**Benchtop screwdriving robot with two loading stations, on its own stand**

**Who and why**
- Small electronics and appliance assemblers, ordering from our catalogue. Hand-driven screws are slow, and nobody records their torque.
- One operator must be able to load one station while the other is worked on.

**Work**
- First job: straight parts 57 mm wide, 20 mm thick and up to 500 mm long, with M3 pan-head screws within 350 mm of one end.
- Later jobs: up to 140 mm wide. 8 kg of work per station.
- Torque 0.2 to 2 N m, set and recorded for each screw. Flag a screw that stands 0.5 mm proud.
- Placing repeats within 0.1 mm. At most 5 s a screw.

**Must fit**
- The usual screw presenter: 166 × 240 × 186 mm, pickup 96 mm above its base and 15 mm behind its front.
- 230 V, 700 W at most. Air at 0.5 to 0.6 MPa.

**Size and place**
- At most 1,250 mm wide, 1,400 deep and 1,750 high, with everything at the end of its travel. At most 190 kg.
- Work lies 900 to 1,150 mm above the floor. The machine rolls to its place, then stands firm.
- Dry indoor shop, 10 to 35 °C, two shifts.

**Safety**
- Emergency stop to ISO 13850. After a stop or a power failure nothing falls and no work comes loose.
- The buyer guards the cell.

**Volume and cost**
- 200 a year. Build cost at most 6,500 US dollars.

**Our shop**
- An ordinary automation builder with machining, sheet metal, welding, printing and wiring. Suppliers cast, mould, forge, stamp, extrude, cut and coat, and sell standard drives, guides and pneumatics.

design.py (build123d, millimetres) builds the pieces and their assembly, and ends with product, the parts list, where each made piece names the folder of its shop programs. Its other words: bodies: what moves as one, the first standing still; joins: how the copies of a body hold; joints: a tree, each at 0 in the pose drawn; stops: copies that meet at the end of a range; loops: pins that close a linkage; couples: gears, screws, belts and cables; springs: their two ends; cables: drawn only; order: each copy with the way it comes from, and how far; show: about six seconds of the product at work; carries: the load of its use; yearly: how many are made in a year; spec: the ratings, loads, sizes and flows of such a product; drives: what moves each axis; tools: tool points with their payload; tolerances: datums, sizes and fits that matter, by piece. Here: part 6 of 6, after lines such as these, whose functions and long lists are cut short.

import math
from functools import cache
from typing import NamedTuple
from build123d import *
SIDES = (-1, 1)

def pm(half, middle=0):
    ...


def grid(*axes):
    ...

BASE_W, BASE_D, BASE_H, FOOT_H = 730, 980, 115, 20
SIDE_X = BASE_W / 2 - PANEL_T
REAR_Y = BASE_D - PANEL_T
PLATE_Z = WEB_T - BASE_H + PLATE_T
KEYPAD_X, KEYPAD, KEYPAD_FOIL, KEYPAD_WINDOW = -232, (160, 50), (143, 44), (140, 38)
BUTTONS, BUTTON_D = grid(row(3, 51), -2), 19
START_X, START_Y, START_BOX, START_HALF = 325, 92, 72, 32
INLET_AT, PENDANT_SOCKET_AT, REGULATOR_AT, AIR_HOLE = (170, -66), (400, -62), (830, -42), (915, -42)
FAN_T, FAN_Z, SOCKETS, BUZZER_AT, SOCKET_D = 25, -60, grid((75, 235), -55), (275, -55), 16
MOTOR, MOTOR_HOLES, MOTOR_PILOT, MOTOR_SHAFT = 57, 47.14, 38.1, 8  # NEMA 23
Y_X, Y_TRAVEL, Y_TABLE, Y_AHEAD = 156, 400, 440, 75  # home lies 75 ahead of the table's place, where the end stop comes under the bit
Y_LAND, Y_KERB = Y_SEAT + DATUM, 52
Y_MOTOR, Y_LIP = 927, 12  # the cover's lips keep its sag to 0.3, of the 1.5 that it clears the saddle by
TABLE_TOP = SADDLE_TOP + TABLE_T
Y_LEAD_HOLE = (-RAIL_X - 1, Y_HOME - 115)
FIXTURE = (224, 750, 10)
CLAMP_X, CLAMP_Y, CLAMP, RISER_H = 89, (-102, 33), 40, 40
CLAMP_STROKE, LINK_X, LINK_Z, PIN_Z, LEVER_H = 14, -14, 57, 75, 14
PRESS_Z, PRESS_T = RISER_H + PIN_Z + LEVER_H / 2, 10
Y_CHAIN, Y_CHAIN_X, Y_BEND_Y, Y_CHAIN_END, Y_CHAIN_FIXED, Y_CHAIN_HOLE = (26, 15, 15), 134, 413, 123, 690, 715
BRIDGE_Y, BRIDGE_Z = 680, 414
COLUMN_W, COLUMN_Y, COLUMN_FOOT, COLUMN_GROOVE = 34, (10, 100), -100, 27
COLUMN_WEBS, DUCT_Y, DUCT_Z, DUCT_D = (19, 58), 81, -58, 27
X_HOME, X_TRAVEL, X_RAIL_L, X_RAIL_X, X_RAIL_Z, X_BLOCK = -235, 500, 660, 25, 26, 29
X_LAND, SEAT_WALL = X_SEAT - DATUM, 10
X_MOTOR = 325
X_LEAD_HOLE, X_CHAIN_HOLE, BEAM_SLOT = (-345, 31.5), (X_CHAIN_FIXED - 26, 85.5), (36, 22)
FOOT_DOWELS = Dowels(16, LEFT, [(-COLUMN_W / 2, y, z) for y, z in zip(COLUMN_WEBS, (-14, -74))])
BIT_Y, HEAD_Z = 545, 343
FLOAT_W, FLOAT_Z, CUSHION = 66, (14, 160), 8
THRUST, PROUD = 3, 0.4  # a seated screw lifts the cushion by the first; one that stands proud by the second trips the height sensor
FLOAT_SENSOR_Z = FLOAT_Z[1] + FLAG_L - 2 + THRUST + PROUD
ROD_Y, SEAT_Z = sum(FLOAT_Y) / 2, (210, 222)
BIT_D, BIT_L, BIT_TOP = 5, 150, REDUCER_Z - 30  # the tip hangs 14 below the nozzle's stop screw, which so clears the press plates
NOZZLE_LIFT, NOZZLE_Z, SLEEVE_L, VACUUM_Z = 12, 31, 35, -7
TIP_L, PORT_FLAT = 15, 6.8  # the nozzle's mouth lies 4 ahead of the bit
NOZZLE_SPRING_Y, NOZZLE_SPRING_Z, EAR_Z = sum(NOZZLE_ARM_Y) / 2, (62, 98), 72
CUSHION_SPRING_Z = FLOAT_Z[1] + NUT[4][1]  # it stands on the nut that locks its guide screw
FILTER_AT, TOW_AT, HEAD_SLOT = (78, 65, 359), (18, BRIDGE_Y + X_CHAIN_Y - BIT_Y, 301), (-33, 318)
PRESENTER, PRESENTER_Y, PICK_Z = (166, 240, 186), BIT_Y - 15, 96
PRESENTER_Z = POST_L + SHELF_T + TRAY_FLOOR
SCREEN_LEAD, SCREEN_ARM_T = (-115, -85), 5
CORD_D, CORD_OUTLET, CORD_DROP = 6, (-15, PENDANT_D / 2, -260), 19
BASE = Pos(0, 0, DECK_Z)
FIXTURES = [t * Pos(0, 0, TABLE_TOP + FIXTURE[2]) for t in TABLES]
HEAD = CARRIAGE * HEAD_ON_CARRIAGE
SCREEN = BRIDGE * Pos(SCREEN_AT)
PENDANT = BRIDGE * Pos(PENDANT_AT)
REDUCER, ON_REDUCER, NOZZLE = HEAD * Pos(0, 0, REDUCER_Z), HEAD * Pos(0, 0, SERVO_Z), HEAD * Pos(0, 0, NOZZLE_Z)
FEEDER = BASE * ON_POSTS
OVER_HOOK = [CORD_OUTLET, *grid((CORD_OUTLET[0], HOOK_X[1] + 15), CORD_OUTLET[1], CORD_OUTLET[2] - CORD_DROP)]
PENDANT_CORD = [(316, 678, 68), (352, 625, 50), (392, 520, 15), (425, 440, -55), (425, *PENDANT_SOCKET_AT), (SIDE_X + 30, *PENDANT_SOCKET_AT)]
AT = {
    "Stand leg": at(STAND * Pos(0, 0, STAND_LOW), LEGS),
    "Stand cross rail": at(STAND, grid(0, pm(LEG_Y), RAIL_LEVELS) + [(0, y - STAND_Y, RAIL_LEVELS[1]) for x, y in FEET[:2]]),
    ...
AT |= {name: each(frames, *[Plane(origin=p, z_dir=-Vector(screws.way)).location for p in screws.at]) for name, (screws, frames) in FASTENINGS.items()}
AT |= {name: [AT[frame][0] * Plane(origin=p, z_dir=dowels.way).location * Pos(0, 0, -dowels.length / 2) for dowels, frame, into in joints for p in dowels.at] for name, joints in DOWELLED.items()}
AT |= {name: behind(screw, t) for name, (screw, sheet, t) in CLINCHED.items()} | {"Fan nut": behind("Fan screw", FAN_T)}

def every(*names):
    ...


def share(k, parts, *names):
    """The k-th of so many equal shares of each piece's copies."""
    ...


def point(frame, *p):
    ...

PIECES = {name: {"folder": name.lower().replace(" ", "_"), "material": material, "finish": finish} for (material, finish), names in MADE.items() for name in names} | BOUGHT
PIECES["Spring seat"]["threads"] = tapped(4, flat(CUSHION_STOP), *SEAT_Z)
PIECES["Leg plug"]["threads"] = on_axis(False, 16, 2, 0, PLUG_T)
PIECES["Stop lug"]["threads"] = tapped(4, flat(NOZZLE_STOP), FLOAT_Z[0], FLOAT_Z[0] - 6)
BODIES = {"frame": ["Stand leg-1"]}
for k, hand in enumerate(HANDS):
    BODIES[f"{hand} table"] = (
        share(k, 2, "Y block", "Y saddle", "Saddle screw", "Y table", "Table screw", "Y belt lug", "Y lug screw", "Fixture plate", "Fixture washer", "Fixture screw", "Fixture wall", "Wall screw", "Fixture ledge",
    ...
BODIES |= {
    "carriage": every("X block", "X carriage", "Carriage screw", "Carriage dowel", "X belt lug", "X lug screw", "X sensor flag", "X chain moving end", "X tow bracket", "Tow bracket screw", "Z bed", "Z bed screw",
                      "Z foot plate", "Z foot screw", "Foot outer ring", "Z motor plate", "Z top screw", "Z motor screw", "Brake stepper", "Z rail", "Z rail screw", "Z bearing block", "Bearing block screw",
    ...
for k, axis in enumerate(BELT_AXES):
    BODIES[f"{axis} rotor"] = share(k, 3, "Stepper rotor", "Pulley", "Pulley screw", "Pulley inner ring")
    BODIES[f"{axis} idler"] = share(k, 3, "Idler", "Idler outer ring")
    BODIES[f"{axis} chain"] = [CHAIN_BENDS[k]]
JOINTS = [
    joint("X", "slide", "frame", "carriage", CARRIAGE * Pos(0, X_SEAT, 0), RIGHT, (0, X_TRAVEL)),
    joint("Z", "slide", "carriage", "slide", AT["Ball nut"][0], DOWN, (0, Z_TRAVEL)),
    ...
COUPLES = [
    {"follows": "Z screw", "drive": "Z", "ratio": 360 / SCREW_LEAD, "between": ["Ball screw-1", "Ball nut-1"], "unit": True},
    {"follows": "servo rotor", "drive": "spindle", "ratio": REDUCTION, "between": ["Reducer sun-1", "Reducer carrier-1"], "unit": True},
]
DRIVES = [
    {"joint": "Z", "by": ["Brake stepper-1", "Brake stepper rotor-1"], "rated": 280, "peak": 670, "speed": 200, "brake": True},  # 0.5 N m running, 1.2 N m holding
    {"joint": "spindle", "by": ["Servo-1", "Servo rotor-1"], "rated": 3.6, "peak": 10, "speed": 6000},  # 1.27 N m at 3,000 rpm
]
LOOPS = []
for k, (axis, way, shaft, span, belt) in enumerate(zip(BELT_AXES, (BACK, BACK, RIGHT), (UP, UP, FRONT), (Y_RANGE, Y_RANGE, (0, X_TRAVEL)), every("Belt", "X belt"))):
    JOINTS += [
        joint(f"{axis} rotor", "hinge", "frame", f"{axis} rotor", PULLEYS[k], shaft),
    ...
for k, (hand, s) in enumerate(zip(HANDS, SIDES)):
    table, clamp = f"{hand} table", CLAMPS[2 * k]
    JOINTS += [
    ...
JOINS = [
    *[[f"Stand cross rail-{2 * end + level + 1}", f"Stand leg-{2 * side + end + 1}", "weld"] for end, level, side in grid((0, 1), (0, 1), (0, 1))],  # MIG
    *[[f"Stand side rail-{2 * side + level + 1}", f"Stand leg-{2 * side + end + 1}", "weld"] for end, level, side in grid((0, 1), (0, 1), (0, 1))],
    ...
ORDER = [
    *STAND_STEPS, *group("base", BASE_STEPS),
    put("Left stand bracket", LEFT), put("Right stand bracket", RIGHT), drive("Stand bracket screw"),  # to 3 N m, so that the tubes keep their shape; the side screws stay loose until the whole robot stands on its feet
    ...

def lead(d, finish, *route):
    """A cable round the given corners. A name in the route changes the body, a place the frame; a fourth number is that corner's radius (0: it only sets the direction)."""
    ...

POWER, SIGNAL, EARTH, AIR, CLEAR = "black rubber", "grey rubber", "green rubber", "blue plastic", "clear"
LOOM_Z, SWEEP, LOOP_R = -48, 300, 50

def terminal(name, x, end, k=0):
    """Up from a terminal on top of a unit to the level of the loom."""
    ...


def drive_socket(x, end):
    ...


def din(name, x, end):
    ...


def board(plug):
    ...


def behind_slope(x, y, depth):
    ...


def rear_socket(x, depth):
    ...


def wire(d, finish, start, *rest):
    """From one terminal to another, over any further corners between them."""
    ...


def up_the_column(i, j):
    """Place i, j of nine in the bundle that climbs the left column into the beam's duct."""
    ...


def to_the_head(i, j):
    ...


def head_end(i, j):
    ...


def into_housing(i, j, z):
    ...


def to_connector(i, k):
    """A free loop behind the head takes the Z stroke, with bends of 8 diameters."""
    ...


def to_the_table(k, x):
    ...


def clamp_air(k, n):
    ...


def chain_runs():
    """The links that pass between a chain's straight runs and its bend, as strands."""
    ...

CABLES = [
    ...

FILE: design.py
    wire(3, POWER, din("Safety relay", -1, 1), board("J1")),
    wire(4, POWER, terminal("Logic supply", -15, 1), terminal("Controller", 88, 1)),
    wire(3, POWER, terminal("Logic supply", 0, 1), [(30, REAR_Y - 25, FAN_Z + 30), (30, 900, FAN_Z + 30), (30, 850, LOOM_Z)]),
    *[wire(5, POWER, terminal("Motor supply", 20 * k - 30, 1), terminal("Stepper driver", 18, -1, k)) for k in range(4)],
    *[wire(4, SIGNAL, terminal("Controller", 12 * k - 50, 1), terminal("Stepper driver", -18, -1, k)) for k in range(4)],
    wire(5, SIGNAL, terminal("Controller", 45, 0), (20, 330, LOOM_Z), drive_socket(40, -1)),
    wire(4, SIGNAL, terminal("Controller", 10, 1), board("J2")),
    *[wire(3, SIGNAL, board(f"J{k + 4}"), grid(70 + x, y, (PLATE_Z + 35, LOOM_Z))) for k, (x, y) in enumerate([(-22, 526), (-22, 540), (0, 526), (22, 526), (22, 540)])],
    *[lead(3, SIGNAL, *terminal("Controller", 82 * s, 1), *to_the_table(k, Y_CHAIN_X), AT["Clamp switch"][k], (0, 100, 2 - RISER_H), (0, 2, 2 - RISER_H), (0, 2, 14)) for k, s in enumerate(SIDES)],
    wire(3, SIGNAL, terminal("Controller", 25, 1), terminal("Ejector", 0, -1)),
    wire(5, SIGNAL, behind_slope(KEYPAD_X, 0, 20), terminal("Controller", -60, -1)),
    *[wire(4.5, SIGNAL, behind_slope(x, y, 32), terminal("Controller", x / 5, -1)) for x, y in BUTTONS],
    *[wire(4, SIGNAL, grid(s * (START_X - 22), START_Y + 7, (START_HALF - 4, LOOM_Z)), (s * 100 - 130, 120, LOOM_Z), terminal("Controller", 85 * s, -1)) for s in SIDES],
    wire(5, SIGNAL, [(SIDE_X - 14, *PENDANT_SOCKET_AT), (300, *PENDANT_SOCKET_AT), (260, 400, LOOM_Z)], (0, 330, LOOM_Z), terminal("Controller", -45, 0)),
    lead(CORD_D, POWER, "pendant", PENDANT, OVER_HOOK[0], "frame", *OVER_HOOK[1:], BASE, (*PENDANT_CORD[0], 35), *[(*p, SWEEP) for p in PENDANT_CORD[1:]]),
    *[wire(4, SIGNAL, rear_socket(x, depth), terminal("Controller", spot, 1)) for x, depth, spot in ((SOCKETS[0][0], 12, 40), (SOCKETS[1][0], 12, 52), (BUZZER_AT[0], 30, 64))],
    lead(5, POWER, FEEDER, (25, PRESENTER[1], 25), (25, 275, 25), BASE, (25, 805, 4), (25, 1000, 4), (60, 1045, -10), (SOCKETS[0][0], 1045, SOCKETS[0][1]), (SOCKETS[0][0], BASE_D + 34, SOCKETS[0][1])),
    lead(6, POWER, SCREEN, (-70, -100, -50), (-70, -70, -50), (SCREEN_LEAD[0], -35, SCREEN_LEAD[1]), (SCREEN_LEAD[0], 42, SCREEN_LEAD[1]), BASE, (402, 712, 120, SWEEP), (402, 712, -90),
         (402, 850, -120, SWEEP), (385, 1000, -100, 60), (330, 1050, -70, 60), (SOCKETS[1][0], 1050, SOCKETS[1][1]), (SOCKETS[1][0], BASE_D + 34, SOCKETS[1][1])),
    *[lead(5, POWER, *terminal("Stepper driver", 0, 1, k), (s * Y_X, 840, LOOM_Z), (s * Y_X, 870, -80), (s * Y_X, Y_MOTOR - MOTOR / 2 - 5, -80)) for s, k in zip(SIDES, (1, 3))],
    *[wire(3, SIGNAL, [(x, Y_LEAD_HOLE[1] + 17, Y_LAND + 4), (x, Y_LEAD_HOLE[1], Y_LAND + 4), (x, Y_LEAD_HOLE[1], LOOM_Z), (x, 335, LOOM_Z)], terminal("Controller", spot, 1))
      for x, spot in zip(pm(Y_X, Y_LEAD_HOLE[0]), (-2, 76))],
    lead(5, POWER, *terminal("Stepper driver", 0, 1, 0), (-280, 765, LOOM_Z), *up_the_column(-1, 0), (-300, 80, -20), (200, 80, -20), (X_MOTOR - 70, 85, 0), (X_MOTOR - 33.5, 85, 0), (X_MOTOR - 32, 139, 0)),
    lead(3, SIGNAL, *terminal("Controller", -88, 1), (-280, 740, LOOM_Z), *up_the_column(1, -1), (X_LEAD_HOLE[0], 92, X_LEAD_HOLE[1]), (X_LEAD_HOLE[0], X_LAND - 4, X_LEAD_HOLE[1]), (-321, X_LAND - 4, X_LEAD_HOLE[1])),
    lead(5, POWER, *terminal("Stepper driver", 0, 1, 2), *into_housing(0, 0, 311), (-35, 96, 311), (-32, 96, 369)),
    lead(3, POWER, *board("J3"), (-280, 730, LOOM_Z), *into_housing(-1, 1, 316), (-35, 104, 316), (-32, 104, 369)),
    lead(3, SIGNAL, *terminal("Controller", -76, 1), (-280, 735, LOOM_Z), *into_housing(0, 1, 320), (-35, 58, 320), (40, 58, 320), (40, 85, 320), (40, 85, 278)),
    lead(3, SIGNAL, *terminal("Controller", -64, 1), (-280, 745, LOOM_Z), *into_housing(1, 1, 324), (-35, 66, 324), (-35, 66, 392), (-40, 46, 392),
         "slide", (-40, 58, FLOAT_SENSOR_Z), (-18.5, 60, FLOAT_SENSOR_Z)),  # from the housing's top down it is a coiled lead, which stretches with Z; drawn straight
    lead(6, POWER, *drive_socket(-40, 1), (-240, 800, LOOM_Z), *to_connector(-1, 0)),
    lead(6, POWER, *drive_socket(40, 1), (-240, 815, LOOM_Z), *to_connector(0, 1)),
    lead(8, AIR, (-400, REGULATOR_AT[0] + 32, AIR_HOLE[1]), (-400, *AIR_HOLE), (-260, *AIR_HOLE), (-200, 865, -30), (92, 865, -30), (92, 660, PLATE_Z + 12), (92, 610, PLATE_Z + 12)),
    *[tube for k, n in grid((0, 1), (0, 1)) for tube in clamp_air(k, n)],
    wire(4, AIR, terminal("Valve manifold", 0, 22), terminal("Ejector", 0, 10)),
    lead(4, CLEAR, *terminal("Ejector", 0, 32), (-270, 750, LOOM_Z), *to_the_head(1, 0), (-10, *head_end(1, 0)), (-10, 215, FILTER_AT[2]), (-10, 165, FILTER_AT[2]), (60, 165, FILTER_AT[2]),
         (FILTER_AT[0], 110, FILTER_AT[2]), (FILTER_AT[0], FILTER_AT[1] + 12, FILTER_AT[2])),
    lead(4, CLEAR, "carriage", HEAD, (FILTER_AT[0], FILTER_AT[1] - 32, FILTER_AT[2]), (FILTER_AT[0], 15, FILTER_AT[2]),
         *[(*p, SWEEP) for p in ((128, 12, 305), (115, 10, 258), (72, 8, 258), (70, 6, 302), (112, 5, 305), (185, -15, 170))], "nozzle", (150, -20, 40, SWEEP), (60, 0, NOZZLE_Z + VACUUM_Z, SWEEP), (PORT_FLAT + 16, 0, NOZZLE_Z + VACUUM_Z)),
    *chain_runs(),
]

# ======== The working cycle: pick a screw, drive it on the left table, pick again and drive it on the right one
WORK_Z, RECESS_FLOOR = TABLE_TOP + FIXTURE[2] + PRESS_Z, 0.6  # over the deck; a seated M3 pan head's recess over the work
TIP_Z, MOUTH_Z = HEAD_Z + BIT_TOP - BIT_L, HEAD_Z + NOZZLE_Z - SLEEVE_L - TIP_L
PICK, LEFT_HOLE, RIGHT_HOLE = -X_HOME, -X_HOME - Y_X + 14, -X_HOME + Y_X + 10
Z_PICK = MOUTH_Z - PRESENTER_Z - PICK_Z - 1
SEATED = {"Z": TIP_Z - WORK_Z - RECESS_FLOOR + THRUST, "cushion": THRUST, "nozzle": TIP_Z - MOUTH_Z - RECESS_FLOOR}
LIFTED = {"Z": 65, "cushion": 0, "nozzle": 0}
SHOW = [
    {"move": {"X": PICK, "Y1": 200, "right clamp": CLAMP_STROKE}, "seconds": 0.7},
    {"move": {"Z": Z_PICK, "Y1": 280}, "seconds": 0.7},
    {"move": {**LIFTED, "right clamp": 0}, "seconds": 0.4},
    {"move": {"X": LEFT_HOLE}, "seconds": 0.55},
    {"move": {**SEATED, "spindle": 1080, "Y2": 140}, "seconds": 0.7},
    {"move": LIFTED, "seconds": 0.5},
    {"move": {"X": PICK, "Y1": 140}, "seconds": 0.55},
    {"move": {"Z": Z_PICK, "Y1": 0}, "seconds": 0.55},
    {"move": LIFTED, "seconds": 0.25},
    {"move": {"X": RIGHT_HOLE, "left clamp": CLAMP_STROKE}, "seconds": 0.6},
    {"move": {**SEATED, "spindle": 2160}, "seconds": 0.7},
    {"move": {**LIFTED, "left clamp": 0}, "seconds": 0.5},
    {"move": {"X": 0, "Y2": 0, "Z": 0}, "seconds": 0.9},
]

# ======== Datums of the left column's foot: the joint's face, then its two dowels
FOOT_DATUMS = [(0, sum(COLUMN_WEBS) / 2, DUCT_Z), *[(FOOT_DOWELS.length / 4, y, z) for x, y, z in FOOT_DOWELS.at]]
TOLERANCES = {
    "Left column": {"datums": [(COLUMN_W / 2 - depth, y, z) for depth, y, z in FOOT_DATUMS]},
    "Left side": {"datums": [(depth - SIDE_X, BRIDGE_Y + y, z) for depth, y, z in FOOT_DATUMS]},
}

product = {
    "name": "Gantry screwdriving robot with dual fixtures",
    "yearly": 200,
    "pieces": PIECES,
    "bodies": BODIES,
    "joins": JOINS,
    "joints": JOINTS,
    "loops": LOOPS,
    "couples": COUPLES,
    "drives": DRIVES,
    "stops": [
        {"joint": "cushion", "at": 0, "between": ["Cushion guide screw-1", "Spring seat-1"]},
        {"joint": "cushion", "at": CUSHION, "between": ["Float plate-1", "Cushion stop screw-1"]},
        {"joint": "nozzle", "at": 0, "between": ["Nozzle arm-1", "Nozzle stop screw-1"]},
        {"joint": "nozzle", "at": NOZZLE_LIFT, "between": ["Nozzle arm-1", "Spindle bracket-1"]},
    ],
    "springs": [
        {"copy": "Cushion spring-1", "from": ["slide", point(HEAD, 0, ROD_Y, SEAT_Z[0])], "to": ["driver", point(HEAD, 0, ROD_Y, CUSHION_SPRING_Z)]},
        {"copy": "Nozzle spring-1", "from": ["driver", point(HEAD, 0, NOZZLE_SPRING_Y, NOZZLE_SPRING_Z[1])], "to": ["nozzle", point(HEAD, 0, NOZZLE_SPRING_Y, NOZZLE_SPRING_Z[0])]},
    ],
    "tools": [
        {"on": "Bit-1", "at": point(HEAD, 0, 0, BIT_TOP - BIT_L), "payload_kg": 0.02},  # one screw
        *[{"on": plate, "at": point(frame, 0, 0, 0), "payload_kg": 8} for plate, frame in zip(every("Fixture plate"), FIXTURES)],
    ],
    "carries": [{"on": share(k, 2, "Fixture wall"), "newtons": 80} for k in (0, 1)],
    "cables": CABLES,
    "tolerances": TOLERANCES,
    "order": ORDER,
    "show": SHOW,
    "spec": {
        "grams": 120000 + 46000,
        "volts": 230,
        "watts": 700,
        "flows": [{"of": "air", "bar": 0.6, "in": point(NOZZLE, 0, 0, 1 - SLEEVE_L - TIP_L), "out": point(NOZZLE, PORT_FLAT + 14, 0, VACUUM_Z)}],  # the suction that holds the screw: 0.6 bar under the air's pressure
    },
}
